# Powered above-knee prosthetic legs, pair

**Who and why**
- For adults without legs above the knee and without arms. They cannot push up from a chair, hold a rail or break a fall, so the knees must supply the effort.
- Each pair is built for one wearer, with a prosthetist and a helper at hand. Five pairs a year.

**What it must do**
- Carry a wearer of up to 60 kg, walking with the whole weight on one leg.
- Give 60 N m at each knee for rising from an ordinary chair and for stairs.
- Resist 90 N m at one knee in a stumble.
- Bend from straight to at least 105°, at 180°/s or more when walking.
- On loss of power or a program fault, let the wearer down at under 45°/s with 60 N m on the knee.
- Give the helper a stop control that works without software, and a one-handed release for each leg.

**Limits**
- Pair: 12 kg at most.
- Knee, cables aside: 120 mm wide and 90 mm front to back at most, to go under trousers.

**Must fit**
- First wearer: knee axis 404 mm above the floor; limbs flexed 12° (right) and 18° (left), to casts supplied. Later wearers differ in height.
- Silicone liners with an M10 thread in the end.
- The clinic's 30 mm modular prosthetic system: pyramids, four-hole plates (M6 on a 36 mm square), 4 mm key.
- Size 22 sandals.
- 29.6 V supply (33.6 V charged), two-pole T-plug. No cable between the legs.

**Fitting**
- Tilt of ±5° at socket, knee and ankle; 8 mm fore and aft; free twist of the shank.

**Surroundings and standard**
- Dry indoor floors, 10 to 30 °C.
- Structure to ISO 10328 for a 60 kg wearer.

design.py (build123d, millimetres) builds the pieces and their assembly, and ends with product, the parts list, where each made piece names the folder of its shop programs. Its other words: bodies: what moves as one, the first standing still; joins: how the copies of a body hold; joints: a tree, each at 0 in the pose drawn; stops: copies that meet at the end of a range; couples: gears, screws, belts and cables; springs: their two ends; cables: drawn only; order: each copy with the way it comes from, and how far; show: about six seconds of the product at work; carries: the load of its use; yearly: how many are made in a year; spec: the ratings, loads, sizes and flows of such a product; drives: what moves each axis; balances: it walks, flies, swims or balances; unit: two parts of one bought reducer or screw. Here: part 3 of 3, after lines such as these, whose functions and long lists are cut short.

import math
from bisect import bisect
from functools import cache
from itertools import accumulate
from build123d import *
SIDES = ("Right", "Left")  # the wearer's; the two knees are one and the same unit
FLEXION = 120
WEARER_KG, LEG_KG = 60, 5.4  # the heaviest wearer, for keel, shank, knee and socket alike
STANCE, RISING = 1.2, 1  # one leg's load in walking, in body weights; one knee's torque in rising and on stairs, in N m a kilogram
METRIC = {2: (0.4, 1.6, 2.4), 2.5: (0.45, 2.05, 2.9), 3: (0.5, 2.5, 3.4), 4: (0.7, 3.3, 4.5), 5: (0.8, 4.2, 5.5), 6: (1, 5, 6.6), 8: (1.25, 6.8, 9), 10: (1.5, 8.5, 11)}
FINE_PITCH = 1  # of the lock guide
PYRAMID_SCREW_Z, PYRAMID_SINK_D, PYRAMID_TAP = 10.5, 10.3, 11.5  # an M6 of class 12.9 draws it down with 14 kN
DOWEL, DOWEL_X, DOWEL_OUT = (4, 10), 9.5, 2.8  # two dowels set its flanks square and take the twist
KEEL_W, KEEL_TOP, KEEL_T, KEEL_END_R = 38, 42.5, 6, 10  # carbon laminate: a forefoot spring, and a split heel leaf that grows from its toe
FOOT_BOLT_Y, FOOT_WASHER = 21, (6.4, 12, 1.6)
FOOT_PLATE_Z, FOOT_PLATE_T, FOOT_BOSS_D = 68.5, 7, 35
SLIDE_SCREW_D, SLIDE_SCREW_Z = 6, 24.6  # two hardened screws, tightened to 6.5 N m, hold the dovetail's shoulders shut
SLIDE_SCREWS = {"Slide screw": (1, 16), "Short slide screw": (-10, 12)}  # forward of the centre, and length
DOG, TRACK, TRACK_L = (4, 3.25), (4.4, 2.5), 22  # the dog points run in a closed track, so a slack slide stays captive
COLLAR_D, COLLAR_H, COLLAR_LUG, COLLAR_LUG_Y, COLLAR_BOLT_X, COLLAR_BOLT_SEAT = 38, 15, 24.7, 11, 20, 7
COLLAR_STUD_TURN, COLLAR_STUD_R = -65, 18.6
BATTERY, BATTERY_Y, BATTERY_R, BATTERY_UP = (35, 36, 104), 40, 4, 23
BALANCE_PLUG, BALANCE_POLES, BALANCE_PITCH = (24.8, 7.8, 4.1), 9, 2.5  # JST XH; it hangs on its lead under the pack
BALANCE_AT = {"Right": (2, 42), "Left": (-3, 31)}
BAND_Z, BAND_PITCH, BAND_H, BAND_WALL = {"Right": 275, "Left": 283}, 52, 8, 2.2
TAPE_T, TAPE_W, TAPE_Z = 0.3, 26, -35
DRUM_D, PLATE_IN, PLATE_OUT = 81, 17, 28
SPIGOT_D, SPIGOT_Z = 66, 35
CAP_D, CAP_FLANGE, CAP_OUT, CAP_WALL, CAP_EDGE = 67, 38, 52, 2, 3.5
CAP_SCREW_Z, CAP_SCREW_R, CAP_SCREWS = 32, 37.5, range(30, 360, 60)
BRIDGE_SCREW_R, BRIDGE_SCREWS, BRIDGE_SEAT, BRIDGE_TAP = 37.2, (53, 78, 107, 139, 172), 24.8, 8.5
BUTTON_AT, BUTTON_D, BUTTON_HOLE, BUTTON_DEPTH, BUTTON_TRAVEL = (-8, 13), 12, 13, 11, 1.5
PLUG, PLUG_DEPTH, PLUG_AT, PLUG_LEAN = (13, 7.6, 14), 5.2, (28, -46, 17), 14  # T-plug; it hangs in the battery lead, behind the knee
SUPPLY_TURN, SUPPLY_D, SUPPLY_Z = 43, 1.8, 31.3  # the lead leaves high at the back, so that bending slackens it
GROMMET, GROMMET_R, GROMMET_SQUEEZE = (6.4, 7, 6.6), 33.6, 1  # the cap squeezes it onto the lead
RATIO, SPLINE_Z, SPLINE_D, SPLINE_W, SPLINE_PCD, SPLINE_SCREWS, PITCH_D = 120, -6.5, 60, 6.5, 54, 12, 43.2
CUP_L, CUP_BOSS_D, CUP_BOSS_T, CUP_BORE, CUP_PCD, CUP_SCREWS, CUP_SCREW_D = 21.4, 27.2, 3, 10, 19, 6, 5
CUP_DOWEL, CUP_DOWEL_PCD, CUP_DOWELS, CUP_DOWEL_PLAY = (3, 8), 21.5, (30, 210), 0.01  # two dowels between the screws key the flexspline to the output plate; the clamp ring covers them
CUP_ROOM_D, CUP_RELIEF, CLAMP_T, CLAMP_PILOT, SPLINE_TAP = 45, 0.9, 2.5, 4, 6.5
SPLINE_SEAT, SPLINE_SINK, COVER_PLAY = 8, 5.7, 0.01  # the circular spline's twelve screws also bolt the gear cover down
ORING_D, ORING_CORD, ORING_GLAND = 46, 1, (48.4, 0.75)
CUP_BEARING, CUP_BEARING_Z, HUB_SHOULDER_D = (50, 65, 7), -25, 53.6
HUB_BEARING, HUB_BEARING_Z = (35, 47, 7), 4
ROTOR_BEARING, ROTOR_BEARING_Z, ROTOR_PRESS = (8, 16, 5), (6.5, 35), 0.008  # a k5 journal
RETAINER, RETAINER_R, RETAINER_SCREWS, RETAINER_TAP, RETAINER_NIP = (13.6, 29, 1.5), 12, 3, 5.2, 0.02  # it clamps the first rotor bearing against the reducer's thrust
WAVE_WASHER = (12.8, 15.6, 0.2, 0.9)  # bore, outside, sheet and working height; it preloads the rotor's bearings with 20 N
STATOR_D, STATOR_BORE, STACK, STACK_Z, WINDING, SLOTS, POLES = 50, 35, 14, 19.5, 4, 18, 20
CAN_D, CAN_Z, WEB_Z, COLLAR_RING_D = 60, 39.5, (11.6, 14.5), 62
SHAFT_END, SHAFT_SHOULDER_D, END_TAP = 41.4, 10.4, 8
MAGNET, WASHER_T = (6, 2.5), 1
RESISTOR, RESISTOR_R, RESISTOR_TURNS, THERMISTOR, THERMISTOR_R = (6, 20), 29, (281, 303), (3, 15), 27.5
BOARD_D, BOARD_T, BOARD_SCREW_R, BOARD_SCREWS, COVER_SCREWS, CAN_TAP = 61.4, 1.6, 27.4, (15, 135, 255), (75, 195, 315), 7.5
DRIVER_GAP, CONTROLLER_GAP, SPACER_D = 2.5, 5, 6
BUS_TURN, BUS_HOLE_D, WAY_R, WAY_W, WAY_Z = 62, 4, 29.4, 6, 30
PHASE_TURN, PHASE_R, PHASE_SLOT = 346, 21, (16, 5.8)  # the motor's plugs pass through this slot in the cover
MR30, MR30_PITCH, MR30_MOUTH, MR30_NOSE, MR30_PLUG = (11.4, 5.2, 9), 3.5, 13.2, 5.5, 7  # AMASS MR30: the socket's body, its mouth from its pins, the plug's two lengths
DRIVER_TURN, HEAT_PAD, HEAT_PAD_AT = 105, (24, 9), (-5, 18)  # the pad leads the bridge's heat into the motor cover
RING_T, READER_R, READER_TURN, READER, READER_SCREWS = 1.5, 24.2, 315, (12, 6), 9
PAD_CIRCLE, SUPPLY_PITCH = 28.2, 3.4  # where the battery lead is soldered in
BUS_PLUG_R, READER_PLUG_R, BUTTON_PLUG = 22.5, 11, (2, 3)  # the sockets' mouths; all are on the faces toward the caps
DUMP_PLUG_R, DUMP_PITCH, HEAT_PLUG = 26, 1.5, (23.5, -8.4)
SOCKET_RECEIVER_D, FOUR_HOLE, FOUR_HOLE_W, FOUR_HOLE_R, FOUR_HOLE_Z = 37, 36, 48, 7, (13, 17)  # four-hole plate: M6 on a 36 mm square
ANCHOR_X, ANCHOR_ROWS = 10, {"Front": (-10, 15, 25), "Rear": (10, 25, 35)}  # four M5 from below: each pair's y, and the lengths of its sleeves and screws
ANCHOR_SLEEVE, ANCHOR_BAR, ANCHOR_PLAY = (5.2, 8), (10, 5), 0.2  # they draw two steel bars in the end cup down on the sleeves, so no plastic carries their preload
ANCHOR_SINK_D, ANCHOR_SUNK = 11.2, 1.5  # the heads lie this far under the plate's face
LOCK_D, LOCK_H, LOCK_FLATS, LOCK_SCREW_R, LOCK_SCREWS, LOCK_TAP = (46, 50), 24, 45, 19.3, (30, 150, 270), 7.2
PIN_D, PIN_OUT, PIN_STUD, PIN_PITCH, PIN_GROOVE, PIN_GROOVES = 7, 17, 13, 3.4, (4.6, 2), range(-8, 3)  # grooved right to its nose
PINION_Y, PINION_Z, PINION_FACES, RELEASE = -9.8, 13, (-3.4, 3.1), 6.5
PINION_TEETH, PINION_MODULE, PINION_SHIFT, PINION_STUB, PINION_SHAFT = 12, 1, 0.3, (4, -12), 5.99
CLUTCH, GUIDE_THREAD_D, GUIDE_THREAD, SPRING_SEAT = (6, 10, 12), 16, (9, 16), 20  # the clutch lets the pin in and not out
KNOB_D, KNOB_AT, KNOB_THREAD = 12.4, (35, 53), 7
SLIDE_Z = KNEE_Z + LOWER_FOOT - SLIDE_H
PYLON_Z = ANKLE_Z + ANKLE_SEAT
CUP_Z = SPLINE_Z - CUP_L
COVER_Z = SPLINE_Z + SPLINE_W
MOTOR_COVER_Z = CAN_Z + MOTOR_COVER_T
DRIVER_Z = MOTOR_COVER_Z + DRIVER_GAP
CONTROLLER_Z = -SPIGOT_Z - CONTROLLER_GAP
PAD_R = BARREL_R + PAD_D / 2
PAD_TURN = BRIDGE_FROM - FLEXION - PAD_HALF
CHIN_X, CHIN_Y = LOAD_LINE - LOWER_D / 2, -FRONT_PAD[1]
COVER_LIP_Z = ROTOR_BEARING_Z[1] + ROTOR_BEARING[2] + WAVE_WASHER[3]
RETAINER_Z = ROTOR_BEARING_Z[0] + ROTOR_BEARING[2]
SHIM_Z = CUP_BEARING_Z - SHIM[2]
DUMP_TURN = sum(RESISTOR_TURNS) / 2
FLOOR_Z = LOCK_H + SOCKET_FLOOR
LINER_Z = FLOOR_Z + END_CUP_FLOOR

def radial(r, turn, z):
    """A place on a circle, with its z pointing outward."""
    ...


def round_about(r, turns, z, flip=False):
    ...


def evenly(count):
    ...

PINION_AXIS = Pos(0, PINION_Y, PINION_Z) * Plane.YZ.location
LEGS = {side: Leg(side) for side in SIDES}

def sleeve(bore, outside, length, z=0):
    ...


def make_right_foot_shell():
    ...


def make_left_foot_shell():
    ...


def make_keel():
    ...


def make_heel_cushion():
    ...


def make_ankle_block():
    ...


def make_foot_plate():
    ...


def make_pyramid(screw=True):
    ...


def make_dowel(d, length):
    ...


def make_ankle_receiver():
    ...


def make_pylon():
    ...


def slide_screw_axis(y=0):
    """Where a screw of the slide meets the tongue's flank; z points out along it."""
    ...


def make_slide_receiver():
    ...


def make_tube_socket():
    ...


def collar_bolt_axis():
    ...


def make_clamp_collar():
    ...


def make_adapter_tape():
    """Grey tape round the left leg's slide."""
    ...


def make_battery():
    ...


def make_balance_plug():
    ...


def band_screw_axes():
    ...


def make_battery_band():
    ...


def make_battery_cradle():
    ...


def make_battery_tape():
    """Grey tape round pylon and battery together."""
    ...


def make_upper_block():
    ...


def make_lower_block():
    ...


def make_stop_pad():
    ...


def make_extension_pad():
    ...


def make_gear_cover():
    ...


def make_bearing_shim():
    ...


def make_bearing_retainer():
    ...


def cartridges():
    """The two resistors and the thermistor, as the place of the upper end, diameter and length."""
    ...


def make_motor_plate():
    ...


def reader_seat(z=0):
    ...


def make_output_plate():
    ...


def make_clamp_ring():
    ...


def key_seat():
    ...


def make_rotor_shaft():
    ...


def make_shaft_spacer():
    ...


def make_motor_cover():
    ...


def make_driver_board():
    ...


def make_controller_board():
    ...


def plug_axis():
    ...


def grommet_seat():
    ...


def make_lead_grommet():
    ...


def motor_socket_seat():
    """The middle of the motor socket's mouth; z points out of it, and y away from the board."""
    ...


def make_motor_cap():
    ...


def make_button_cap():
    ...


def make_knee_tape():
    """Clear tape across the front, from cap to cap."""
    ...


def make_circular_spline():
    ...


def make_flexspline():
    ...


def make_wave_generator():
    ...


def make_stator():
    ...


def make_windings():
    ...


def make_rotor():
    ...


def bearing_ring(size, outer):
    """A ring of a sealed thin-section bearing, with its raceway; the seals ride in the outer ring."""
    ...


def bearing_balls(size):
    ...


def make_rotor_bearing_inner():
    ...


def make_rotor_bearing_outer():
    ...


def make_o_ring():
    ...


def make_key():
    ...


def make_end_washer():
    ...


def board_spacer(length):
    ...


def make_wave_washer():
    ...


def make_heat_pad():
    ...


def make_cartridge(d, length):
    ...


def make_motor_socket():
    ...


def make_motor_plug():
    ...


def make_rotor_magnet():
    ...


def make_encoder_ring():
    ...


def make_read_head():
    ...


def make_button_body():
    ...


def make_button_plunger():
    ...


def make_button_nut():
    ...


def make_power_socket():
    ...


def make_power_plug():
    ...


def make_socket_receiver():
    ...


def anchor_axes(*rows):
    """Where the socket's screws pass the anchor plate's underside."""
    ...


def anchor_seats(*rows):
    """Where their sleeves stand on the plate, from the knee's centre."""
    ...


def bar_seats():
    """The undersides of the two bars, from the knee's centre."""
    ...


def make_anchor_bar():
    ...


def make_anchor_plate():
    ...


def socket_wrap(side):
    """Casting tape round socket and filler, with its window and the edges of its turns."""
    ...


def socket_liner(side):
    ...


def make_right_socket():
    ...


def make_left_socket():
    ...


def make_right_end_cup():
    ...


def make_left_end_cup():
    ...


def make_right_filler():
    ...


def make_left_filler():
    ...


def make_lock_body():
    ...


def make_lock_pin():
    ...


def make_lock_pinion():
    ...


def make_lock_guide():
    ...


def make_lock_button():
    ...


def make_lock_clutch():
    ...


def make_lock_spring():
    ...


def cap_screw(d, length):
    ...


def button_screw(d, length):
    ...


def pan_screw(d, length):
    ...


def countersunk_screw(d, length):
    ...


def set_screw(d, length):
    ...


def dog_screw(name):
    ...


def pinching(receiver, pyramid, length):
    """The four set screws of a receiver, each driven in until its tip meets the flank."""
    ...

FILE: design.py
# ======== Where the copies stand

def leg_places(side):
    """The copies of one leg, body by body."""
    leg = LEGS[side]
    drum, bands = leg.drum, [leg.pack, leg.pack * Pos(0, 0, -BAND_PITCH)]

    def on_axis(z, flip=False):
        return [drum * Pos(0, 0, z) * Rot(180 * flip, 0, 0)]

    def ring(r, turns, z, flip=False):
        return [drum * place for place in round_about(r, turns, z, flip)]

    def pyramids(*seats):
        return {"Pyramid": list(seats), "Pyramid screw": [seat * Pos(0, 0, PYRAMID_SCREW_Z) for seat in seats],
                "Dowel": [seat * Pos(x, 0, DOWEL_OUT - DOWEL[1]) for seat in seats for x in (-DOWEL_X, DOWEL_X)]}

    washers = [leg.foot * Pos(0, y, KEEL_TOP - KEEL_T) * Rot(180, 0, 0) for y in (-FOOT_BOLT_Y, FOOT_BOLT_Y)]
    anchor = leg.over * Pos(0, 0, FOUR_HOLE_Z[1])
    *resistors, thermistor = (drum * top for top, _, _ in cartridges())
    button = drum * Pos(*BUTTON_AT, -CAP_OUT) * Rot(180, 0, 0)
    reader = drum * reader_seat(-SPIGOT_Z)
    shank = {
        f"{side} foot shell": [leg.foot], "Keel": [leg.foot], "Heel cushion": [leg.foot], "Ankle block": [leg.foot * Pos(0, 0, KEEL_TOP)],
        "Foot plate": [leg.foot * Pos(0, 0, FOOT_PLATE_Z)], "Foot washer": washers, "Foot bolt": [washer * Pos(0, 0, FOOT_WASHER[2]) for washer in washers],
        **pyramids(leg.under), "Ankle receiver": [leg.ankle], "Set screw": pinching(leg.ankle, leg.foot_pyramid, 12),
        "Pylon": [leg.shank * Pos(0, 0, PYLON_Z)], "Tube socket": [leg.shank * Pos(0, 0, SLIDE_Z)],
        "Clamp collar": [leg.collar], "Collar bolt": [leg.collar * collar_bolt_axis()],
        "Collar stud": [leg.collar * radial(COLLAR_STUD_R, COLLAR_STUD_TURN, COLLAR_H / 2)],
        "Slide receiver": [leg.under], "Long set screw": pinching(leg.under, leg.under, 16),
        **{name: [leg.under * slide_screw_axis(y) * Pos(0, 0, length - TRACK[1])] for name, (y, length) in SLIDE_SCREWS.items()},
        "Adapter tape": [leg.shank * Pos(0, 0, SLIDE_Z)] * (side == "Left"),
        "Battery": [leg.pack], "Battery cradle": bands, "Battery band": bands, "Band screw": [band * axis for band in bands for axis in band_screw_axes()],
        "Battery tape": [leg.pack * Pos(0, 0, TAPE_Z)], "Balance plug": [leg.pack * Pos(*BALANCE_AT[side], BATTERY_UP - BATTERY[2])],
        "Lower block": [drum], "Stop pad": ring(PAD_R, [PAD_TURN], 0), "Extension pad": [drum * Pos(CHIN_X, CHIN_Y / 2) * Plane.YZ.location],
        "Circular spline": on_axis(SPLINE_Z), "Gear cover": [drum],
        "O-ring": on_axis(COVER_Z + ORING_GLAND[1] / 2), "Spline screw": ring(SPLINE_PCD / 2, evenly(SPLINE_SCREWS), SPLINE_SEAT),
        "Hub bearing outer ring": on_axis(HUB_BEARING_Z), "Hub bearing balls": on_axis(HUB_BEARING_Z), "Cup bearing inner ring": on_axis(CUP_BEARING_Z),
        "Encoder ring": on_axis(CUP_BEARING_Z - RING_T), "Power socket": [drum * plug_axis()], "Power plug": [drum * plug_axis()]}
    thigh = {
        "Upper block": [drum], "Motor plate": [drum], "Output plate": [drum], **pyramids(leg.over),
        "Bridge screw": ring(BRIDGE_SCREW_R, BRIDGE_SCREWS, BRIDGE_SEAT) + ring(BRIDGE_SCREW_R, BRIDGE_SCREWS, -BRIDGE_SEAT, True),
        "Hub bearing inner ring": on_axis(HUB_BEARING_Z), "Cup bearing outer ring": on_axis(CUP_BEARING_Z), "Cup bearing balls": on_axis(CUP_BEARING_Z),
        "Bearing shim": on_axis(SHIM_Z), "Bearing retainer": on_axis(RETAINER_Z), "Retainer screw": ring(RETAINER_R, evenly(RETAINER_SCREWS), RETAINER_Z + RETAINER[2]),
        "Brake resistor": resistors, "Housing thermistor": [thermistor], "Motor socket": [drum * motor_socket_seat()], "Motor plug": [drum * motor_socket_seat()],
        "Flexspline": on_axis(SPLINE_Z), "Clamp ring": [drum], "Cup screw": ring(CUP_PCD / 2, evenly(CUP_SCREWS), CUP_Z + CUP_BOSS_T + CLAMP_T),
        "Cup dowel": ring(CUP_DOWEL_PCD / 2, CUP_DOWELS, CUP_Z + DOWEL_OUT - CUP_DOWEL[1]),
        "Stator": on_axis(STACK_Z), "Windings": on_axis(STACK_Z), "Rotor bearing outer ring": [place for z in ROTOR_BEARING_Z for place in on_axis(z)],
        "Motor cover": [drum], "Cover screw": ring(BOARD_SCREW_R, COVER_SCREWS, MOTOR_COVER_Z), "Wave washer": on_axis(COVER_LIP_Z - WAVE_WASHER[3]),
        "Heat pad": [drum * Rot(0, 0, DRIVER_TURN) * Pos(*HEAT_PAD_AT, MOTOR_COVER_Z)],
        "Driver spacer": ring(BOARD_SCREW_R, BOARD_SCREWS, MOTOR_COVER_Z), "Driver board": [drum * Pos(0, 0, DRIVER_Z) * Rot(0, 0, DRIVER_TURN)],
        "Controller spacer": ring(BOARD_SCREW_R, BOARD_SCREWS, CONTROLLER_Z), "Controller board": on_axis(CONTROLLER_Z, True),
        "Board screw": ring(BOARD_SCREW_R, BOARD_SCREWS, DRIVER_Z + BOARD_T) + ring(BOARD_SCREW_R, BOARD_SCREWS, CONTROLLER_Z - BOARD_T, True),
        "Read head": [reader], "Read head screw": [reader * Pos(0, y, -1.5) * Rot(180, 0, 0) for y in (-READER_SCREWS, READER_SCREWS)],
        "Motor cap": [drum], "Button cap": [drum], "Knee tape": [drum],
        "Cap screw": [drum * radial(CAP_SCREW_R, turn, way * CAP_SCREW_Z) for way in (1, -1) for turn in CAP_SCREWS],
        "Button body": [button], "Button nut": [button * Pos(0, 0, -CAP_WALL)], "Lead grommet": [drum * grommet_seat()],
        "Socket receiver": [leg.over], "Set screw": pinching(leg.over, leg.over, 12), "Anchor plate": [anchor],
        "Four-hole screw": [leg.over * Pos(0, 0, FOUR_HOLE_Z[0]) * place * Rot(180, 0, 0) for place in GridLocations(FOUR_HOLE, FOUR_HOLE, 2, 2).local_locations],
        **{f"{row} anchor screw": [anchor * axis * Pos(0, 0, ANCHOR_SUNK) * Rot(180, 0, 0) for axis in anchor_axes(row)] for row in ANCHOR_ROWS},
        **{f"{row} anchor sleeve": [leg.knee * seat for seat in anchor_seats(row)] for row in ANCHOR_ROWS},
        "Anchor bar": [leg.knee * seat for seat in bar_seats()], f"{side} end cup": [leg.socket],
        f"{side} filler": [leg.knee], f"{side} socket": [leg.socket], f"{side} wrap": [leg.socket], f"{side} liner": [leg.socket], "Lock pin": [leg.socket],
        "Lock body": [leg.lock], "Lock screw": [leg.lock * place for place in round_about(LOCK_SCREW_R, LOCK_SCREWS, FLOOR_Z)],
        "Lock guide": [leg.release], "Lock clutch": [leg.release * Pos(0, 0, GUIDE_THREAD[1] - CLUTCH[2])], "Lock spring": [leg.release * Pos(0, 0, SPRING_SEAT)]}
    rotor = {
        "Rotor shaft": [drum], "Rotor": on_axis(STACK_Z), "Rotor magnet": on_axis(SHAFT_END - MAGNET[1]), "Shaft spacer": [drum], "Key": [drum * key_seat()],
        "Rotor bearing inner ring": [place for z in ROTOR_BEARING_Z for place in on_axis(z)],
        "Wave generator": on_axis(SPLINE_Z), "End washer": on_axis(SPLINE_Z, True), "End screw": on_axis(SPLINE_Z - WASHER_T, True)}
    release = {"Lock pinion": [leg.release * Rot(0, 0, 180 / PINION_TEETH)], "Lock button": [leg.release]}
    return {"shank": shank, "thigh": thigh, "rotor": rotor, "release": release, "button": {"Button plunger": [button]}}


def body(side, link):
    return "shanks" if link == "shank" else f"{side.lower()} {link}"


COPIES = {}  # piece: side, body and place of each copy
for side in SIDES:
    for link, table in leg_places(side).items():
        for name, places in table.items():
            COPIES.setdefault(name, []).extend((side, body(side, link), place) for place in places)


def places(name):
    return [place for _, _, place in COPIES[name]]


def placed(name, piece):
    return [place * piece for place in places(name)]


if __name__ == "__main__":
    assembly = Compound(children=[
        places("Right foot shell")[0] * make_right_foot_shell(),  # Right foot shell-1
        places("Left foot shell")[0] * make_left_foot_shell(),  # Left foot shell-1
        *placed("Keel", make_keel()),  # Keel
        *placed("Heel cushion", make_heel_cushion()),  # Heel cushion
        *placed("Ankle block", make_ankle_block()),  # Ankle block
        *placed("Foot plate", make_foot_plate()),  # Foot plate
        *placed("Foot washer", sleeve(*FOOT_WASHER)),  # Foot washer
        *placed("Foot bolt", cap_screw(6, 40)),  # Foot bolt
        *placed("Pyramid", make_pyramid()),  # Pyramid
        *placed("Pyramid screw", cap_screw(6, 20)),  # Pyramid screw
        *placed("Dowel", make_dowel(*DOWEL)),  # Dowel
        *placed("Ankle receiver", make_ankle_receiver()),  # Ankle receiver
        *placed("Set screw", set_screw(8, 12)),  # Set screw
        *placed("Pylon", make_pylon()),  # Pylon
        *placed("Tube socket", make_tube_socket()),  # Tube socket
        *placed("Clamp collar", make_clamp_collar()),  # Clamp collar
        *placed("Collar bolt", cap_screw(4, 16)),  # Collar bolt
        *placed("Collar stud", button_screw(3, 3)),  # Collar stud
        *placed("Slide receiver", make_slide_receiver()),  # Slide receiver
        *placed("Long set screw", set_screw(8, 16)),  # Long set screw
        *placed("Slide screw", dog_screw("Slide screw")),  # Slide screw
        *placed("Short slide screw", dog_screw("Short slide screw")),  # Short slide screw
        places("Adapter tape")[0] * make_adapter_tape(),  # Adapter tape-1
        *placed("Battery", make_battery()),  # Battery
        *placed("Balance plug", make_balance_plug()),  # Balance plug
        *placed("Battery cradle", make_battery_cradle()),  # Battery cradle
        *placed("Battery band", make_battery_band()),  # Battery band
        *placed("Band screw", pan_screw(2.2, 9.5)),  # Band screw
        *placed("Battery tape", make_battery_tape()),  # Battery tape
        *placed("Lower block", make_lower_block()),  # Lower block
        *placed("Stop pad", make_stop_pad()),  # Stop pad
        *placed("Extension pad", make_extension_pad()),  # Extension pad
        *placed("Circular spline", make_circular_spline()),  # Circular spline
        *placed("Gear cover", make_gear_cover()),  # Gear cover
        *placed("O-ring", make_o_ring()),  # O-ring
        *placed("Spline screw", cap_screw(3, 20)),  # Spline screw
        *placed("Hub bearing outer ring", bearing_ring(HUB_BEARING, True)),  # Hub bearing outer ring
        *placed("Hub bearing balls", bearing_balls(HUB_BEARING)),  # Hub bearing balls
        *placed("Hub bearing inner ring", bearing_ring(HUB_BEARING, False)),  # Hub bearing inner ring
        *placed("Cup bearing outer ring", bearing_ring(CUP_BEARING, True)),  # Cup bearing outer ring
        *placed("Cup bearing balls", bearing_balls(CUP_BEARING)),  # Cup bearing balls
        *placed("Cup bearing inner ring", bearing_ring(CUP_BEARING, False)),  # Cup bearing inner ring
        *placed("Bearing shim", make_bearing_shim()),  # Bearing shim
        *placed("Encoder ring", make_encoder_ring()),  # Encoder ring
        *placed("Upper block", make_upper_block()),  # Upper block
        *placed("Motor plate", make_motor_plate()),  # Motor plate
        *placed("Output plate", make_output_plate()),  # Output plate
        *placed("Bridge screw", cap_screw(3, 10)),  # Bridge screw
        *placed("Flexspline", make_flexspline()),  # Flexspline
        *placed("Cup dowel", make_dowel(*CUP_DOWEL)),  # Cup dowel
        *placed("Clamp ring", make_clamp_ring()),  # Clamp ring
        *placed("Cup screw", cap_screw(CUP_SCREW_D, 12)),  # Cup screw
        *placed("Stator", make_stator()),  # Stator
        *placed("Windings", make_windings()),  # Windings
        *placed("Rotor bearing outer ring", make_rotor_bearing_outer()),  # Rotor bearing outer ring
        *placed("Rotor bearing inner ring", make_rotor_bearing_inner()),  # Rotor bearing inner ring
        *placed("Bearing retainer", make_bearing_retainer()),  # Bearing retainer
        *placed("Retainer screw", button_screw(2.5, 6)),  # Retainer screw
        *placed("Brake resistor", make_cartridge(*RESISTOR)),  # Brake resistor
        *placed("Housing thermistor", make_cartridge(*THERMISTOR)),  # Housing thermistor
        *placed("Rotor shaft", make_rotor_shaft()),  # Rotor shaft
        *placed("Rotor", make_rotor()),  # Rotor
        *placed("Rotor magnet", make_rotor_magnet()),  # Rotor magnet
        *placed("Shaft spacer", make_shaft_spacer()),  # Shaft spacer
        *placed("Key", make_key()),  # Key
        *placed("Wave generator", make_wave_generator()),  # Wave generator
        *placed("End washer", make_end_washer()),  # End washer
        *placed("End screw", cap_screw(4, 8)),  # End screw
        *placed("Wave washer", make_wave_washer()),  # Wave washer
        *placed("Motor cover", make_motor_cover()),  # Motor cover
        *placed("Heat pad", make_heat_pad()),  # Heat pad
        *placed("Cover screw", button_screw(2.5, 8)),  # Cover screw
        *placed("Driver spacer", board_spacer(DRIVER_GAP)),  # Driver spacer
        *placed("Driver board", make_driver_board()),  # Driver board
        *placed("Motor socket", make_motor_socket()),  # Motor socket
        *placed("Motor plug", make_motor_plug()),  # Motor plug
        *placed("Controller spacer", board_spacer(CONTROLLER_GAP)),  # Controller spacer
        *placed("Controller board", make_controller_board()),  # Controller board
        *placed("Board screw", button_screw(2.5, 12)),  # Board screw
        *placed("Read head", make_read_head()),  # Read head
        *placed("Read head screw", pan_screw(2, 5)),  # Read head screw
        *placed("Motor cap", make_motor_cap()),  # Motor cap
        *placed("Button cap", make_button_cap()),  # Button cap
        *placed("Cap screw", cap_screw(2, 8)),  # Cap screw
        *placed("Knee tape", make_knee_tape()),  # Knee tape
        *placed("Button body", make_button_body()),  # Button body
        *placed("Button plunger", make_button_plunger()),  # Button plunger
        *placed("Button nut", make_button_nut()),  # Button nut
        *placed("Lead grommet", make_lead_grommet()),  # Lead grommet
        *placed("Power socket", make_power_socket()),  # Power socket
        *placed("Power plug", make_power_plug()),  # Power plug
        *placed("Socket receiver", make_socket_receiver()),  # Socket receiver
        *placed("Anchor plate", make_anchor_plate()),  # Anchor plate
        *placed("Front anchor screw", countersunk_screw(5, ANCHOR_ROWS["Front"][2])),  # Front anchor screw
        *placed("Rear anchor screw", countersunk_screw(5, ANCHOR_ROWS["Rear"][2])),  # Rear anchor screw
        *placed("Front anchor sleeve", sleeve(*ANCHOR_SLEEVE, ANCHOR_ROWS["Front"][1])),  # Front anchor sleeve
        *placed("Rear anchor sleeve", sleeve(*ANCHOR_SLEEVE, ANCHOR_ROWS["Rear"][1])),  # Rear anchor sleeve
        *placed("Anchor bar", make_anchor_bar()),  # Anchor bar
        places("Right end cup")[0] * make_right_end_cup(),  # Right end cup-1
        places("Left end cup")[0] * make_left_end_cup(),  # Left end cup-1
        *placed("Four-hole screw", button_screw(6, 10)),  # Four-hole screw
        places("Right filler")[0] * make_right_filler(),  # Right filler-1
        places("Left filler")[0] * make_left_filler(),  # Left filler-1
        places("Right socket")[0] * make_right_socket(),  # Right socket-1
        places("Left socket")[0] * make_left_socket(),  # Left socket-1
        places("Right wrap")[0] * socket_wrap("Right"),  # Right wrap-1
        places("Left wrap")[0] * socket_wrap("Left"),  # Left wrap-1
        places("Right liner")[0] * socket_liner("Right"),  # Right liner-1
        places("Left liner")[0] * socket_liner("Left"),  # Left liner-1
        *placed("Lock pin", make_lock_pin()),  # Lock pin
        *placed("Lock body", make_lock_body()),  # Lock body
        *placed("Lock screw", countersunk_screw(4, 12)),  # Lock screw
        *placed("Lock guide", make_lock_guide()),  # Lock guide
        *placed("Lock clutch", make_lock_clutch()),  # Lock clutch
        *placed("Lock spring", make_lock_spring()),  # Lock spring
        *placed("Lock pinion", make_lock_pinion()),  # Lock pinion
        *placed("Lock button", make_lock_button()),  # Lock button
    ])


# ======== The product

def copies(side, *names):
    return [f"{name}-{k + 1}" for name in names for k, copy in enumerate(COPIES[name]) if copy[0] == side]


def point(frame, x=0, y=0, z=0):
    return [round(v, 3) for v in (frame * Pos(x, y, z)).position]


def way(frame, x=0, y=0, z=1):
    return [round(v, 6) for v in ((frame * Pos(x, y, z)).position - frame.position).normalized()]


def made(name, material, finish, *threads, folder=None):
    piece = {"folder": folder or name.lower().replace(" ", "_"), "material": material, "finish": finish}
    return {name: piece | ({"threads": list(threads)} if threads else {})}


def unit(name, material, finish, grams, **more):
    return {"bought": name, "material": material, "finish": finish, "grams": grams, **more}


def thread(male, d, pitch, frame, start, end):
    return {"male": male, "d": d, "pitch": pitch, "from": point(frame, z=start), "to": point(frame, z=end)}


ALUMINIUM, STAINLESS = "aluminium 7075-T6", "stainless steel 303"
ADAPTER = "stainless steel 420"
SATIN, FROSTED = "satin aluminium", "#d8d0e8 translucent plastic"
REDUCER = (f"strain wave reducer, cup component set 17, high-torque type, {RATIO} to 1, 31 N m nominal, 51 N m lasting average, 70 N m repeated peak, 112 N m momentary, "
           "keyed hub with Oldham coupling, boss with two dowel holes")
MOTOR = "frameless torque motor 50 x 14, bore 26, 0.42 N m, parallel winding 0.048 N m/A, with thermistor and 16 AWG leads"
CUP_UNIT, HUB_UNIT = "thin section bearing 50 x 65 x 7, radial, 6.1 kN, sealed", "thin section bearing 35 x 47 x 7, radial, 4 kN, sealed"
BRIGHT = {"material": "stainless steel", "finish": "stainless steel"}
HARDENED = {"material": "hardened alloy steel, class 45H, zinc flake", "finish": "zinc steel"}  # the receivers' set screws are tightened to 15 N m
PUSH_BUTTON = "short metal push button 12 mm, latching, normally closed, 36 V 2 A"

PIECES = {
    **{f"{side} foot shell": unit(f"prosthetic foot shell, size 22, {side.lower()}, sandal toe", "polyurethane rubber, foamed, with a skin", "#d6a273 rubber", 230) for side in SIDES},
    "Keel": unit(f"prosthetic foot spring with split heel, size 22, for {WEARER_KG} kg, tested to ISO 10328", "carbon fibre laminate", "black plastic", 72),
    **made("Heel cushion", "rubber NR", "black rubber"), **made("Ankle block", ALUMINIUM, "#151515 anodised"),
    **made("Foot plate", ADAPTER, "stainless steel"), **made("Pyramid", ADAPTER, "stainless steel"),
    **made("Ankle receiver", ADAPTER, "stainless steel"), **made("Pylon", "aluminium 6061-T6", SATIN),
    **made("Tube socket", ADAPTER, "stainless steel"), **made("Slide receiver", ADAPTER, "stainless steel"),
    **made("Clamp collar", ALUMINIUM, "#151515 anodised"),
    **made("Battery cradle", "PETG", "#e8dcc0 plastic"), **made("Battery band", "PETG", "#e8dcc0 plastic"),
    **made("Lower block", ALUMINIUM, SATIN), **made("Upper block", ALUMINIUM, SATIN),
    **made("Motor plate", ALUMINIUM, SATIN), **made("Output plate", ALUMINIUM, SATIN), **made("Gear cover", ALUMINIUM, SATIN), **made("Motor cover", ALUMINIUM, SATIN),
    **made("Stop pad", "rubber NBR", "black rubber"), **made("Extension pad", "rubber NBR", "black rubber"), **made("Lead grommet", "rubber NBR", "black rubber"),
    **made("Clamp ring", "alloy steel 42CrMo4", "blackened steel"),
    **made("Rotor shaft", STAINLESS, "stainless steel"), **made("Shaft spacer", STAINLESS, "stainless steel"),
    **made("Driver board", "FR4", "green"), **made("Controller board", "FR4", "green"),
    **made("Motor cap", "PETG", FROSTED), **made("Button cap", "PETG", FROSTED),
    **made("Socket receiver", ADAPTER, "stainless steel"), **made("Anchor plate", "stainless steel 304", "stainless steel"),
    **made("Right socket", "copolyester", "clear"), **made("Left socket", "copolyester", "clear"),
    **made("Right filler", "PA12", "grey plastic"), **made("Left filler", "PA12", "grey plastic"),
    **made("Lock body", STAINLESS, "grey steel", thread(False, GUIDE_THREAD_D, FINE_PITCH, PINION_AXIS, GUIDE_THREAD[1], GUIDE_THREAD[0] - 1.5)),
    **made("Lock guide", STAINLESS, "stainless steel", thread(True, GUIDE_THREAD_D, FINE_PITCH, Pos(), GUIDE_THREAD[0], GUIDE_THREAD[1] - 2)),
    **made("Lock pinion", "case-hardening steel 16MnCr5", "blackened steel", thread(True, 4, METRIC[4][0], Pos(), KNOB_AT[0] + 1.5, KNOB_AT[0] + KNOB_THREAD)),
    **made("Lock button", STAINLESS, "stainless steel", thread(False, 4, METRIC[4][0], Pos(), KNOB_AT[0], KNOB_AT[0] + KNOB_THREAD + 1.5)),
    **made("Lock pin", "stainless steel 420", "stainless steel", thread(True, 10, METRIC[10][0], Pos(), LINER_Z + 2.5, LINER_Z + PIN_STUD)),
    **made("Lock spring", "stainless steel 304", "stainless steel"),
    **made("Right end cup", "PA12", "#8a817a plastic"), **made("Left end cup", "PA12", "#8a817a plastic"), **made("Anchor bar", "stainless steel 304", "stainless steel"),
    **made("Bearing shim", "stainless steel 430", "ground steel"), **made("Bearing retainer", "stainless steel 430", "stainless steel"),
    "Circular spline": unit(REDUCER, "cast iron", "grey steel", 75), "Flexspline": unit(REDUCER, "alloy steel", "bright steel", 30),
    "Wave generator": unit(REDUCER, "bearing steel", "bright steel", 45),
    "Stator": unit(MOTOR, "laminated silicon steel", "steel", 69.3), "Windings": unit(MOTOR, "copper, potted", "copper", 43),
    "Rotor": unit(MOTOR, "steel ring with neodymium magnets", "nickel", 48.8),
    "Cup bearing outer ring": unit(CUP_UNIT, "bearing steel", "ground steel", 23.6), "Cup bearing inner ring": unit(CUP_UNIT, "bearing steel", "ground steel", 20.7),
    "Cup bearing balls": unit(CUP_UNIT, "steel balls in a brass cage", "brass", 6.9),
    "Hub bearing outer ring": unit(HUB_UNIT, "bearing steel", "ground steel", 13.6), "Hub bearing inner ring": unit(HUB_UNIT, "bearing steel", "ground steel", 11.9),
    "Hub bearing balls": unit(HUB_UNIT, "steel balls in a brass cage", "brass", 3.2),
    "Rotor bearing outer ring": {"bought": "BEARING 688"}, "Rotor bearing inner ring": {"bought": "BEARING 688"},
    "O-ring": {"bought": f"ORING {ORING_D}x{ORING_CORD}"},
    "Rotor magnet": unit("encoder magnet 6 x 2.5, diametrically magnetised, N35H", "sintered neodymium", "nickel", 0.53),
    "Key": unit("parallel key DIN6885 A 2 x 2 x 8, steel C45", "steel C45", "steel", 0.24),
    "End washer": unit("large or penny washer ISO7093 M4, 12 x 1, zinc steel", "steel", "zinc steel", 0.8),
    "Driver spacer": unit("aluminium round spacer M3 x 2.5, plain, outside 6", "aluminium", "aluminium", 0.14),
    "Controller spacer": unit("aluminium round spacer M3 x 5, plain, outside 6", "aluminium", "aluminium", 0.27),
    "Encoder ring": unit("magnetic code ring 45 x 49.6 x 1.5", "rubber-bonded ferrite on steel", "dark grey", 3),
    "Read head": unit("read head for a magnetic code ring, absolute, 3.3 V, SPI", "PPS", "black plastic", 2),
    "Button body": unit(PUSH_BUTTON, "stainless steel", "stainless steel", 5, threads=[thread(True, BUTTON_D, 0.75, Pos(), 0, -7)]),
    "Button plunger": unit(PUSH_BUTTON, "stainless steel", "stainless steel", 1),
    "Button nut": unit("panel nut M12 x 0.75", "brass", "nickel", 0.9, threads=[thread(False, BUTTON_D, 0.75, Pos(), 0, -2)]),
    "Power socket": unit("T-plug, male, 2 poles, 30 A", "nylon and gilt brass", "#7a1018 plastic", 2),
    "Power plug": unit("T-plug, female, 2 poles, 30 A", "nylon and gilt brass", "#7a1018 plastic", 3),
    "Battery": unit("lithium polymer battery 8S 29.6 V 1.3 Ah 20 C, with protection board and thermistor", "pouch cells in shrink sleeve", "white plastic", 280),
    "Balance plug": unit("balance plug JST XH, 9 poles", "PA66", "white plastic", 0.9),
    "Wave washer": unit("wave spring washer for bearing 625, 15.6 x 12.8 x 0.2, 20 N", "spring steel", "blackened steel", 0.1, flexible=True),
    "Heat pad": unit("thermal gap pad 24 x 9 x 3, 3 W/mK", "silicone, ceramic filled", "grey rubber", 1.7),
    "Brake resistor": unit("wirewound cartridge resistor 6 x 20, 12 ohm, 36 V, 80 W when bedded in metal and 100 W for 2 s", "stainless steel sheath", "stainless steel", 2.6),
    "Housing thermistor": unit("cartridge thermistor 3 x 15, NTC 10 k", "stainless steel sheath", "stainless steel", 0.5),
    "Motor socket": unit("board socket AMASS MR30PW-M, 3 poles, 15 A, 30 A peak", "nylon and gilt brass", "#e0b020 plastic", 1.4),
    "Motor plug": unit("cable plug AMASS MR30-FB, 3 poles, 15 A, 30 A peak", "nylon and gilt brass", "#e0b020 plastic", 1.2),
    "Dowel": unit("hardened dowel pin 4 m6 x 10, steel, ISO 8734", "hardened steel", "ground steel", 1),
    "Cup dowel": unit("hardened dowel pin 3 m6 x 8, steel, ISO 8734", "hardened steel", "ground steel", 0.44),
    **{name: unit(f"set screw with dog point ISO4028 M6x{length}, class 45H, zinc flake", "hardened alloy steel", "zinc steel", round(0.16 * length, 1),
                  threads=[thread(True, SLIDE_SCREW_D, METRIC[SLIDE_SCREW_D][0], Pos(), 0, DOG[1] - length)]) for name, (_, length) in SLIDE_SCREWS.items()},
    **{f"{row} anchor sleeve": unit(f"stainless steel round spacer M5 x {length}, plain, outside 8", "stainless steel", "stainless steel", round(0.23 * length, 1))
       for row, (_, length, _) in ANCHOR_ROWS.items()},
    "Lock clutch": unit("drawn cup one-way roller clutch HF0612, 6 x 10 x 12", "bearing steel", "steel", 3),
    **{f"{side} liner": unit(f"silicone locking liner, above-knee, M10 end cap, {side.lower()} size", "silicone", "#9a9088 rubber", 620,
                             threads=[thread(False, 10, METRIC[10][0], Pos(), LINER_Z, LINER_Z + PIN_STUD + 2)]) for side in SIDES},
    **{f"{side} wrap": unit(f"glass fibre casting tape 100 mm, wound wet on the {side.lower()} socket", "glass fibre and polyurethane", "#e6dcb8 fabric", 255) for side in SIDES},
    "Knee tape": unit("clear adhesive tape 19 mm", "PET", "clear", 0.7, flexible=True),
    "Battery tape": unit("cloth adhesive tape 26 mm", "cloth tape", "#8a8a8a plastic", 1.5, flexible=True),
    "Adapter tape": unit("cloth adhesive tape 19 mm", "cloth tape", "#8a8a8a plastic", 0.8, flexible=True),
    "Foot bolt": {"bought": "ISO4762 M6x40"}, "Foot washer": {"bought": "ISO7089 M6"}, "Pyramid screw": {"bought": "ISO4762 M6x20"},
    **{f"{row} anchor screw": {"bought": f"ISO10642 M5x{length}", **BRIGHT} for row, (_, _, length) in ANCHOR_ROWS.items()},
    "Set screw": {"bought": "ISO4026 M8x12", **HARDENED}, "Long set screw": {"bought": "ISO4026 M8x16", **HARDENED},
    "Collar bolt": {"bought": "ISO4762 M4x16", "finish": "blackened steel"}, "Collar stud": {"bought": "ISO7380 M3x3", **BRIGHT},

    "Band screw": {"bought": "TAPPING 2.2x9.5"}, "Spline screw": {"bought": "ISO4762 M3x20"}, "Cup screw": {"bought": "ISO4762 M5x12"},
    "Bridge screw": {"bought": "ISO4762 M3x10"}, "Cap screw": {"bought": "ISO4762 M2x8", "finish": "blackened steel"}, "End screw": {"bought": "ISO4762 M4x8"},
    "Cover screw": {"bought": "ISO7380 M2.5x8"}, "Board screw": {"bought": "ISO7380 M2.5x12"}, "Read head screw": {"bought": "ISO7045 M2x5"},
    "Retainer screw": {"bought": "ISO7380 M2.5x6"}, "Four-hole screw": {"bought": "ISO7380 M6x10", **BRIGHT}, "Lock screw": {"bought": "ISO10642 M4x12", **BRIGHT}}


def joins(side):
    # The lock's guide, button and pin, and all screws in metal have thread locker, which is not listed as a join
    pairs = [("Heel cushion", "Keel", "glue"), ("Pylon", "Ankle receiver", "glue"),
             ("Tube socket", "Pylon", "clamp"), ("Clamp collar", "Tube socket", "clamp"), ("Battery cradle", "Pylon", "clamp"), ("Battery band", "Pylon", "clamp"),
             ("Battery tape", "Battery", "glue"), ("Battery tape", "Pylon", "glue"), ("Adapter tape", "Tube socket", "glue"), ("Knee tape", "Motor cap", "glue"),
             ("Knee tape", "Button cap", "glue"), ("Stop pad", "Lower block", "glue"), ("Extension pad", "Lower block", "glue"), ("Encoder ring", "Lower block", "glue"),
             ("Stator", "Motor plate", "glue"), ("Rotor", "Rotor shaft", "glue"), ("Rotor magnet", "Rotor shaft", "glue"),
             ("Cup bearing inner ring", "Lower block", "press"), ("Hub bearing inner ring", "Motor plate", "press"), ("Cup dowel", "Output plate", "press"),
             ("Cup bearing outer ring", "Output plate", "glue"), ("Hub bearing outer ring", "Gear cover", "glue"), ("Heat pad", "Motor cover", "glue"),
             ("Brake resistor", "Motor plate", "glue"), ("Housing thermistor", "Motor plate", "glue"), ("Motor socket", "Driver board", "solder"), ("Motor plug", "Motor socket", "press"),
             ("Lead grommet", "Motor plate", "glue"), ("Power plug", "Power socket", "press"), ("Lock clutch", "Lock guide", "press"),
             (f"{side} end cup", f"{side} socket", "glue"), (f"{side} filler", f"{side} socket", "glue"), ("Anchor plate", f"{side} filler", "glue"),
             (f"{side} wrap", f"{side} socket", "glue"), (f"{side} wrap", f"{side} filler", "glue")]
    seats = [(copies(side, "Rotor bearing outer ring")[0], "Motor plate"), (copies(side, "Rotor bearing inner ring")[1], "Rotor shaft"),
             *zip(copies(side, "Dowel"), [name for name in ("Lower block", "Upper block") for _ in range(2)])]
    return [[a, b, how] for first, second, how in pairs for a in copies(side, first) for b in copies(side, second)] + [
        [copy, *copies(side, seat), "press"] for copy, seat in seats]


def joints(side):
    # Each pyramid tilts 7 degrees either way, the dovetail slides 10 mm forward, or back with its receiver turned round, and the tube clamp turns all round; screws set them, and they stand as set
    # The lock's pinion also turns, one way only, as the pin clicks in; only its release stroke is a joint
    leg, name = LEGS[side], side.lower()
    thigh, centre = body(side, "thigh"), point(leg.drum)
    return [{"name": f"{name} knee", "type": "hinge", "on": "shanks", "moves": thigh, "at": centre, "axis": way(leg.drum, z=-1), "range": [0, FLEXION]},
            {"name": f"{name} rotor", "type": "hinge", "on": thigh, "moves": body(side, "rotor"), "at": centre, "axis": way(leg.drum)},
            {"name": f"{name} release", "type": "slide", "on": thigh, "moves": body(side, "release"), "at": point(leg.release), "axis": way(leg.release, z=-1), "range": [0, RELEASE]},
            {"name": f"{name} button", "type": "slide", "on": thigh, "moves": body(side, "button"), "at": point(leg.drum, *BUTTON_AT, -CAP_OUT), "axis": way(leg.drum),
             "range": [0, BUTTON_TRAVEL]}]


def stops(side):
    # The wearer's weight presses 1 degree into the extension pad, onto the metal cheeks; the stop is given where they first touch
    name = side.lower()
    return [{"joint": f"{name} knee", "at": 0, "between": copies(side, "Upper block", "Extension pad")},
            {"joint": f"{name} knee", "at": FLEXION, "between": copies(side, "Upper block", "Stop pad")},
            {"joint": f"{name} release", "at": 0, "between": copies(side, "Lock pinion", "Lock guide")},
            {"joint": f"{name} release", "at": RELEASE, "between": copies(side, "Lock pinion", "Lock body")}]


def cables(side):
    leg, thigh = LEGS[side], body(side, "thigh")
    drum, bottom = leg.drum, BATTERY_UP - BATTERY[2]

    def lead(d, colour, *stations):
        return {"d": d, "finish": f"{colour} rubber", "through": [[link, point(frame, *at), way(frame, *heading)] for link, frame, at, heading in stations]}

    leads, inlet, phases, bus = [], drum * Rot(0, 0, SUPPLY_TURN), drum * Rot(0, 0, PHASE_TURN), drum * Rot(0, 0, BUS_TURN)
    plug, rim = drum * plug_axis(), DRUM_D / 2
    for colour, k in (("red", -1), ("black", 1)):
        pitch = k * SUPPLY_PITCH / 2
        leads.append(lead(2.6, colour, ("shanks", leg.pack, (-11, 33 + 2 * k, BATTERY_UP), (0, 0, 1)), ("shanks", leg.pack, (0, 35 + 2 * k, BATTERY_UP + 22), (1, 0, 0)),
                          ("shanks", leg.shank, (10 + 2 * k, 33 + 2 * k, SLIDE_Z - 19), (1, 0, 0)), ("shanks", plug, (0, 3 * k, PLUG[2]), (0, 0, -1))))
        leads.append(lead(SUPPLY_D, colour, ("shanks", plug, (0, 3 * k, -PLUG_DEPTH), (0, 0, -1)), ("shanks", drum, (rim + 7 + pitch, -18, SUPPLY_Z - 5 + k), (0.4, 1, 0.2)),
                          (thigh, inlet, (rim + 8 + pitch, -8, SUPPLY_Z), (0, 1, 0)), (thigh, inlet, (rim, pitch, SUPPLY_Z), (-1, 0, 0)), (thigh, inlet, (GROMMET_R, pitch, SUPPLY_Z), (-1, 0, 0)),
                          (thigh, inlet, (PAD_CIRCLE, pitch, SUPPLY_Z + GROMMET_R - PAD_CIRCLE), (0, 0, 1)), (thigh, inlet, (PAD_CIRCLE, pitch, DRIVER_Z), (0, 0, 1))))
    driver_top, controller_top = DRIVER_Z + BOARD_T, CONTROLLER_Z - BOARD_T
    coils, dump, (heat_r, heat_y) = STACK_Z + STACK + WINDING, drum * Rot(0, 0, DUMP_TURN), HEAT_PLUG
    for k, colour in zip((-1, 0, 1), ("yellow", "green", "blue")):
        leads.append(lead(2, colour, (thigh, phases, (PHASE_R, 2.8 * k, coils), (0, 0, 1)), (thigh, drum * motor_socket_seat(), (k * MR30_PITCH, 0, MR30_PLUG), (0, 0, -1))))
    for k in (-0.5, 0.5):
        leads.append(lead(0.8, "white", (thigh, phases, (PHASE_R + k, heat_y + 3.4, coils), (0, 0, 1)), (thigh, phases, (heat_r + k, heat_y + 3, driver_top - 1.5), (0, 0, 1)),
                          (thigh, phases, (heat_r + k, heat_y, driver_top + 1.5), (0, -1, 0))))
    for (top, _, _), pair, colour in zip(cartridges(), (-2, 2, 0), ("red", "red", "white")):
        for k in (-0.5, 0.5):
            y = (pair + k) * DUMP_PITCH
            leads.append(lead(0.9, colour, (thigh, drum * top, (0, k * DUMP_PITCH, 0), (0, 0, 1)), (thigh, dump, (DUMP_PLUG_R + 3, y, driver_top - 2), (0, 0, 1)),
                              (thigh, dump, (DUMP_PLUG_R, y, driver_top + 1), (-1, 0, 0))))
    leads.append(lead(0.3, "white", (thigh, bus, (BUS_PLUG_R, 0, driver_top + 1), (1, 0, 0)), *[(thigh, bus, (r, 0, z), (0, 0, -1)) for r, z in (
        (PAD_CIRCLE, MOTOR_COVER_Z), (PAD_CIRCLE, CAN_Z), (BRIDGE_SCREW_R, PLATE_OUT), (BRIDGE_SCREW_R, -PLATE_OUT), (PAD_CIRCLE, 1 - CAN_Z))],
                      (thigh, bus, (BUS_PLUG_R, 0, controller_top - 1), (-1, 0, 0))))
    reader = drum * Rot(0, 0, READER_TURN)
    leads.append(lead(1.2, "grey", (thigh, reader, (READER_R, 0, -SPIGOT_Z - 1.5), (0, 0, -1)), (thigh, reader, (READER_R - 6, 0, controller_top - 3), (-1, 0, 0)),
                      (thigh, reader, (READER_PLUG_R, 0, controller_top - 1.5), (-1, 0, 0))))
    # the stop button's leads lie in a loop, so that the cap lifts clear of their plug
    (button_x, button_y), (socket_x, socket_y), loop = BUTTON_AT, BUTTON_PLUG, controller_top - 6
    for k in (-1, 1):
        leads.append(lead(0.8, "black", (thigh, drum, (button_x + 2.5 * k, button_y + k, CONTROLLER_Z + 1.5), (1, 0, 0)),
                          (thigh, drum, (button_x + 9, button_y + k, controller_top - 1), (0, 0, -1)), (thigh, drum, (button_x + 16, button_y + k, loop), (1, 0, 0)),
                          (thigh, drum, (24 + k, (button_y + socket_y) / 2, loop), (0, -1, 0)), (thigh, drum, (16, socket_y - k, loop), (-1, 0, 0)),
                          (thigh, drum, (socket_x, socket_y - k / 2, controller_top - 1.5), (-1, 0, 0))))
    # the cells' balance lead ends in its plug under the pack
    (plug_x, plug_y), plug_edge, plug_z = BALANCE_AT[side], BALANCE_PLUG[1] / 2, bottom - BALANCE_PLUG[2] / 2
    if side == "Right":
        leads.append(lead(1.6, "black", ("shanks", leg.pack, (-10, 26, bottom), (-1, 0, -0.6)), ("shanks", leg.pack, (-14, 26, bottom - 22), (1, 0, 0)),
                          ("shanks", leg.pack, (plug_x, plug_y - plug_edge, plug_z), (0, 1, 0))))
    else:
        edge = (-BATTERY[0] / 2 - 1.2, BATTERY_Y + BATTERY[1] / 2 + 1.2)
        leads.append(lead(1.6, "black", ("shanks", leg.pack, (-6, BATTERY_Y + 4, BATTERY_UP), (0, 0, 1)), ("shanks", leg.pack, (*edge, BATTERY_UP - 6), (0, 0, -1)),
                          ("shanks", leg.pack, (*edge, bottom + 6), (0, 0, -1)), ("shanks", leg.pack, (plug_x, plug_y + plug_edge, plug_z), (0, -1, 0))))
    return leads


def order(side):
    leg = LEGS[side]
    drum, release = leg.drum, leg.release
    place_of = {f"{name}-{k + 1}": copy[2] for name, rows in COPIES.items() for k, copy in enumerate(rows)}

    def c(*names):
        return copies(side, *names)

    def put(what, frame=None, travel=0, along=(0, 0, 1), **more):
        return {"put": what} | ({"from": way(frame, *along), "travel": travel} if frame else {}) | more

    def drive(screws, travel):
        return [put([screw], place_of[screw], travel) for screw in screws]

    def group(name, *steps):
        return {"group": f"{side.lower()} {name}", "steps": list(steps)}

    def at(name):
        return [f"@{side.lower()} {name}"]

    def pyramid(k):
        seat = place_of[c("Pyramid")[k]]
        return [put(c("Dowel")[2 * k:2 * k + 2], seat, 15), put([c("Pyramid")[k]], seat, 15), put([c("Pyramid screw")[k]], seat, 35)]

    back, down = (0, 0, -1), (0, 0, -1)
    first, second = zip(c("Rotor bearing outer ring"), c("Rotor bearing inner ring"))
    cup, hub = (c(*[f"{name} bearing {part}" for part in ("outer ring", "balls", "inner ring")]) for name in ("Cup", "Hub"))
    bridge, board, pinch = c("Bridge screw"), c("Board screw"), c("Set screw")
    return [
        group("foot", put(c("Keel")), put(c("Ankle block"), leg.foot, 20), put(c("Foot plate"), leg.foot, 20), put(c("Foot washer"), leg.foot, 40, down),
              put(c("Foot bolt"), leg.foot, 80, down), put(c("Heel cushion"), leg.foot, 50, (1, 0, 0)), put(c(f"{side} foot shell"), in_place="opened")),
        group("tube socket", put(c("Tube socket")), put(c("Clamp collar"), leg.shank, 30, down), *drive(c("Collar stud"), 10), put(c("Slide receiver"), leg.shank, 50, (0, 1, 0)),
              *drive(c(*SLIDE_SCREWS), 20)),
        group("pylon", put(c("Ankle receiver")), put(c("Pylon"), leg.shank, 40), put(at("tube socket"), leg.shank, 40), *drive(c("Collar bolt"), 30)),
        group("rotor", put(c("Rotor shaft")), put(c("Rotor"), drum, 40), put(list(second), drum, 15), put(c("Rotor magnet"), drum, 10)),
        group("gear cover", put(c("Gear cover")), put(c("O-ring"), drum, 15, back)),
        group("motor", put(c("Motor plate")), put(hub, drum, 15, back), put(list(first), drum, 45), put(c("Bearing retainer"), drum, 40), put(c("Retainer screw"), drum, 40),
              put(c("Brake resistor", "Housing thermistor"), drum, 30), put(c("Stator", "Windings"), drum, 35), put(at("rotor"), drum, 60), put(c("Wave washer"), drum, 10),
              put(c("Motor cover"), drum, 20), put(c("Cover screw"), drum, 15), put(c("Shaft spacer"), drum, 25, back), put(c("Key"), drum * key_seat(), 5),
              put(c("Wave generator"), drum, 25, back), put(c("End washer"), drum, 10, back), put(c("End screw"), drum, 20, back)),
        group("output", put(c("Output plate")), put(c("Cup dowel"), drum, 20), put(c("Flexspline"), drum, 20), put(c("Clamp ring"), drum, 40), put(c("Cup screw"), drum, 45),
              put(c("Bearing shim"), drum, 35), put(c("Read head"), drum, 20, back), put(c("Read head screw"), drum, 15, back)),
        group("driver", put(c("Driver board")), put(c("Motor socket"), drum, 10)),
        group("button cap", put(c("Button cap")), put(c("Button body", "Button plunger"), drum, 25, back), put(c("Button nut"), drum, 30)),
        # the two splines are meshed first, in view and with no press; the wave generator is turned in last, by rocking the lower block
        group("knee", put(c("Lower block")), put(cup, drum, 15, back), put(c("Stop pad"), drum, 30), put(c("Extension pad"), drum, 15, (-1, 0, 0)), put(c("Encoder ring"), drum, 10, back),
              put(c("Circular spline"), drum, 30), put(at("gear cover"), drum, 25), put(c("Spline screw"), drum, 35), put(at("output"), drum, 40, back),
              put(c("Upper block"), drum, 60), put(bridge[5:], drum, 30, back), put(at("motor"), drum, 60), put(bridge[:5], drum, 30),
              put(c("Lead grommet"), drum, 30), put(c("Heat pad"), drum, 10), put(c("Driver spacer"), drum, 10), put(at("driver"), drum, 10), put(board[:3], drum, 20),
              put(c("Motor plug"), drum * motor_socket_seat(), 7),
              put(c("Controller spacer"), drum, 10, back), put(c("Controller board"), drum, 10, back), put(board[3:], drum, 20, back),
              put(c("Motor cap"), drum, 30), put(at("button cap"), drum, 30, back), *drive(c("Cap screw"), 15), put(c("Knee tape"), in_place="wound"), *pyramid(0), *pyramid(1)),
        group("end cup", put(c(f"{side} end cup")), put(c("Anchor bar"), leg.knee, 70, (1, 0, 0))),
        group("socket", put(c(f"{side} socket")), put(c("Lock body"), leg.socket, 30, down), put(c("Lock screw"), leg.socket, 240), put(at("end cup"), leg.socket, 240),
              put(c(f"{side} filler"), leg.knee, 60, (0, 0.5, -1)), put(c("Front anchor sleeve", "Rear anchor sleeve"), leg.knee, 50, down), put(c("Anchor plate"), leg.knee, 30, down),
              put(c("Front anchor screw", "Rear anchor screw"), leg.knee, 60, down), put(c(f"{side} wrap"), in_place="wound"),
              put(c("Socket receiver"), leg.knee, 20, down), put(c("Four-hole screw"), leg.knee, 30, down)),
        group("liner", put(c(f"{side} liner")), put(c("Lock pin"), leg.socket, 20, down)),
        group("release", put(c("Lock guide")), put(c("Lock clutch"), release, 20, back), put(c("Lock pinion"), release, 50, back), put(c("Lock spring"), release, 30),
              put(c("Lock button"), release, 20)),
        group("leg", put(at("foot")), put(at("pylon"), leg.shank, 30), *drive(pinch[:4], 20),
              put(c("Battery cradle"), leg.pack, 30, (0, 1, 0)), put(c("Battery band"), leg.pack, 30, (0, -1, 0)), put(c("Band screw"), leg.pack, 20, (0, -1, 0)),
              put(c("Battery"), leg.pack, 100, down), put(c("Balance plug"), leg.pack, 10, down),
              put(c("Battery tape"), in_place="wound"), *[put([tape], in_place="wound") for tape in c("Adapter tape")],
              put(at("knee"), leg.shank, 30), *drive(c("Long set screw"), 20), put(at("socket"), leg.knee, 30), *drive(pinch[4:7], 20),
              {"put": [pinch[7]], "path": [[14 * v for v in way(place_of[pinch[7]])], [50 * v for v in way(place_of[pinch[7]], 0, 1, 0)]]},  # it comes in sideways under the lock
              put(at("liner"), leg.socket, 270), put(at("release"), release, 45),
              put(c("Power socket"), leg.shank, 30, (0, 1, 0)), put(c("Power plug"), drum * plug_axis(), 12)),
        put(at("leg"), *((Pos(), 700) if side == "Left" else ()))]


product = {
    "name": "Powered above-knee prostheses, pair",
    "yearly": 5,
    "pieces": PIECES,
    "bodies": {link: [f"{name}-{k + 1}" for name, rows in COPIES.items() for k, copy in enumerate(rows) if copy[1] == link]
               for link in ["shanks", *[body(side, link) for side in SIDES for link in ("thigh", "rotor", "release", "button")]]},
    "joins": [join for side in SIDES for join in joins(side)],
    "joints": [joint for side in SIDES for joint in joints(side)],
    "stops": [stop for side in SIDES for stop in stops(side)],
    # the flexspline is fast to the thigh and the circular spline to the shank
    "couples": [{"follows": f"{side.lower()} rotor", "drive": f"{side.lower()} knee", "ratio": RATIO + 1, "between": copies(side, "Wave generator", "Flexspline"), "unit": True}
                for side in SIDES],
    # The motor's heat sets the rated torque. The driver limits the current: to the reducer's repeated peak when it drives, and to just under its momentary peak when it holds a stumble.
    "drives": [{"joint": f"{side.lower()} knee", "by": copies(side, "Stator", "Rotor"), "rated": 35, "peak": 70, "speed": 230, "brake": False} for side in SIDES],
    "springs": [{"copy": copies(side, "Lock spring")[0], "from": [body(side, "thigh"), point(LEGS[side].release, z=SPRING_SEAT)],
                 "to": [body(side, "release"), point(LEGS[side].release, z=KNOB_AT[0])]} for side in SIDES],
    # Each leg has its own supply; no cable runs between the legs.
    # 29.6 V (33.6 charged), 10 A peak: battery, red and black leads, T-plug; on the driver board a 15 A fuse, soft start, surge clamp and ceramic capacitors.
    # Braking charges the battery; above 33.8 V a chopper turns pulses of up to 190 W into the two 12 ohm resistors in the motor plate, 2.8 A in each pair of red leads.
    # Their leads and the white pair of the thermistor between them end in one keyed plug. At 65 C the processor drops the run latch, which opens a second transistor in their line.
    # 5 V, 0.6 A: step-down converter on the driver board; feeds the 3.3 V, 0.6 A regulators of both boards.
    # Motor: 60 V three-phase bridge on the driver board, 18.5 A peak; a yellow, a green and a blue lead end in a keyed 30 A plug, and the winding's thermistor in its own. There is no fan.
    # There is no holding brake. Three transistors short the windings unless the drive is running: without power, with a hung program or a pressed stop button
    # the knee is a stiff damper that lets the wearer down slowly.
    # Rotor encoder: on the driver board, over the shaft's magnet. Knee encoder: read head, by the grey lead to a socket on the controller board.
    # Stop button: two black leads to a socket on the controller board; its closed contact holds the driver's run latch, through no processor.
    # Controller: 5 V, serial line and stop loop by a flat cable, 6 ways and 3.5 wide, through the upper block, with a locking socket at each end.
    "cables": [lead for side in SIDES for lead in cables(side)],
    # Liner and pin go in before the pinion here; in use the wearer steps into the finished lock
    "order": [step for side in SIDES for step in order(side)],
    "balances": True,  # the wearer keeps it upright
    "show": [{"move": {"right knee": 105, "left knee": 105}, "seconds": 1.2}, {"move": {"right knee": 0, "left knee": 0}, "seconds": 1.2},
             *[{"move": {f"{side.lower()} knee": angle}, "seconds": 0.45} for _ in range(2) for side in SIDES for angle in (60, 0)]],
    # each leg in turn takes the whole wearer and the other leg
    "carries": [{"on": copies(side, f"{side} liner"), "newtons": round(STANCE * 9.81 * (WEARER_KG + LEG_KG))} for side in SIDES],
    "spec": {"grams": round(1000 * len(SIDES) * LEG_KG), "volts": 29.6, "loads": [{"joint": f"{side.lower()} knee", "newton_metres": RISING * WEARER_KG} for side in SIDES]},
}
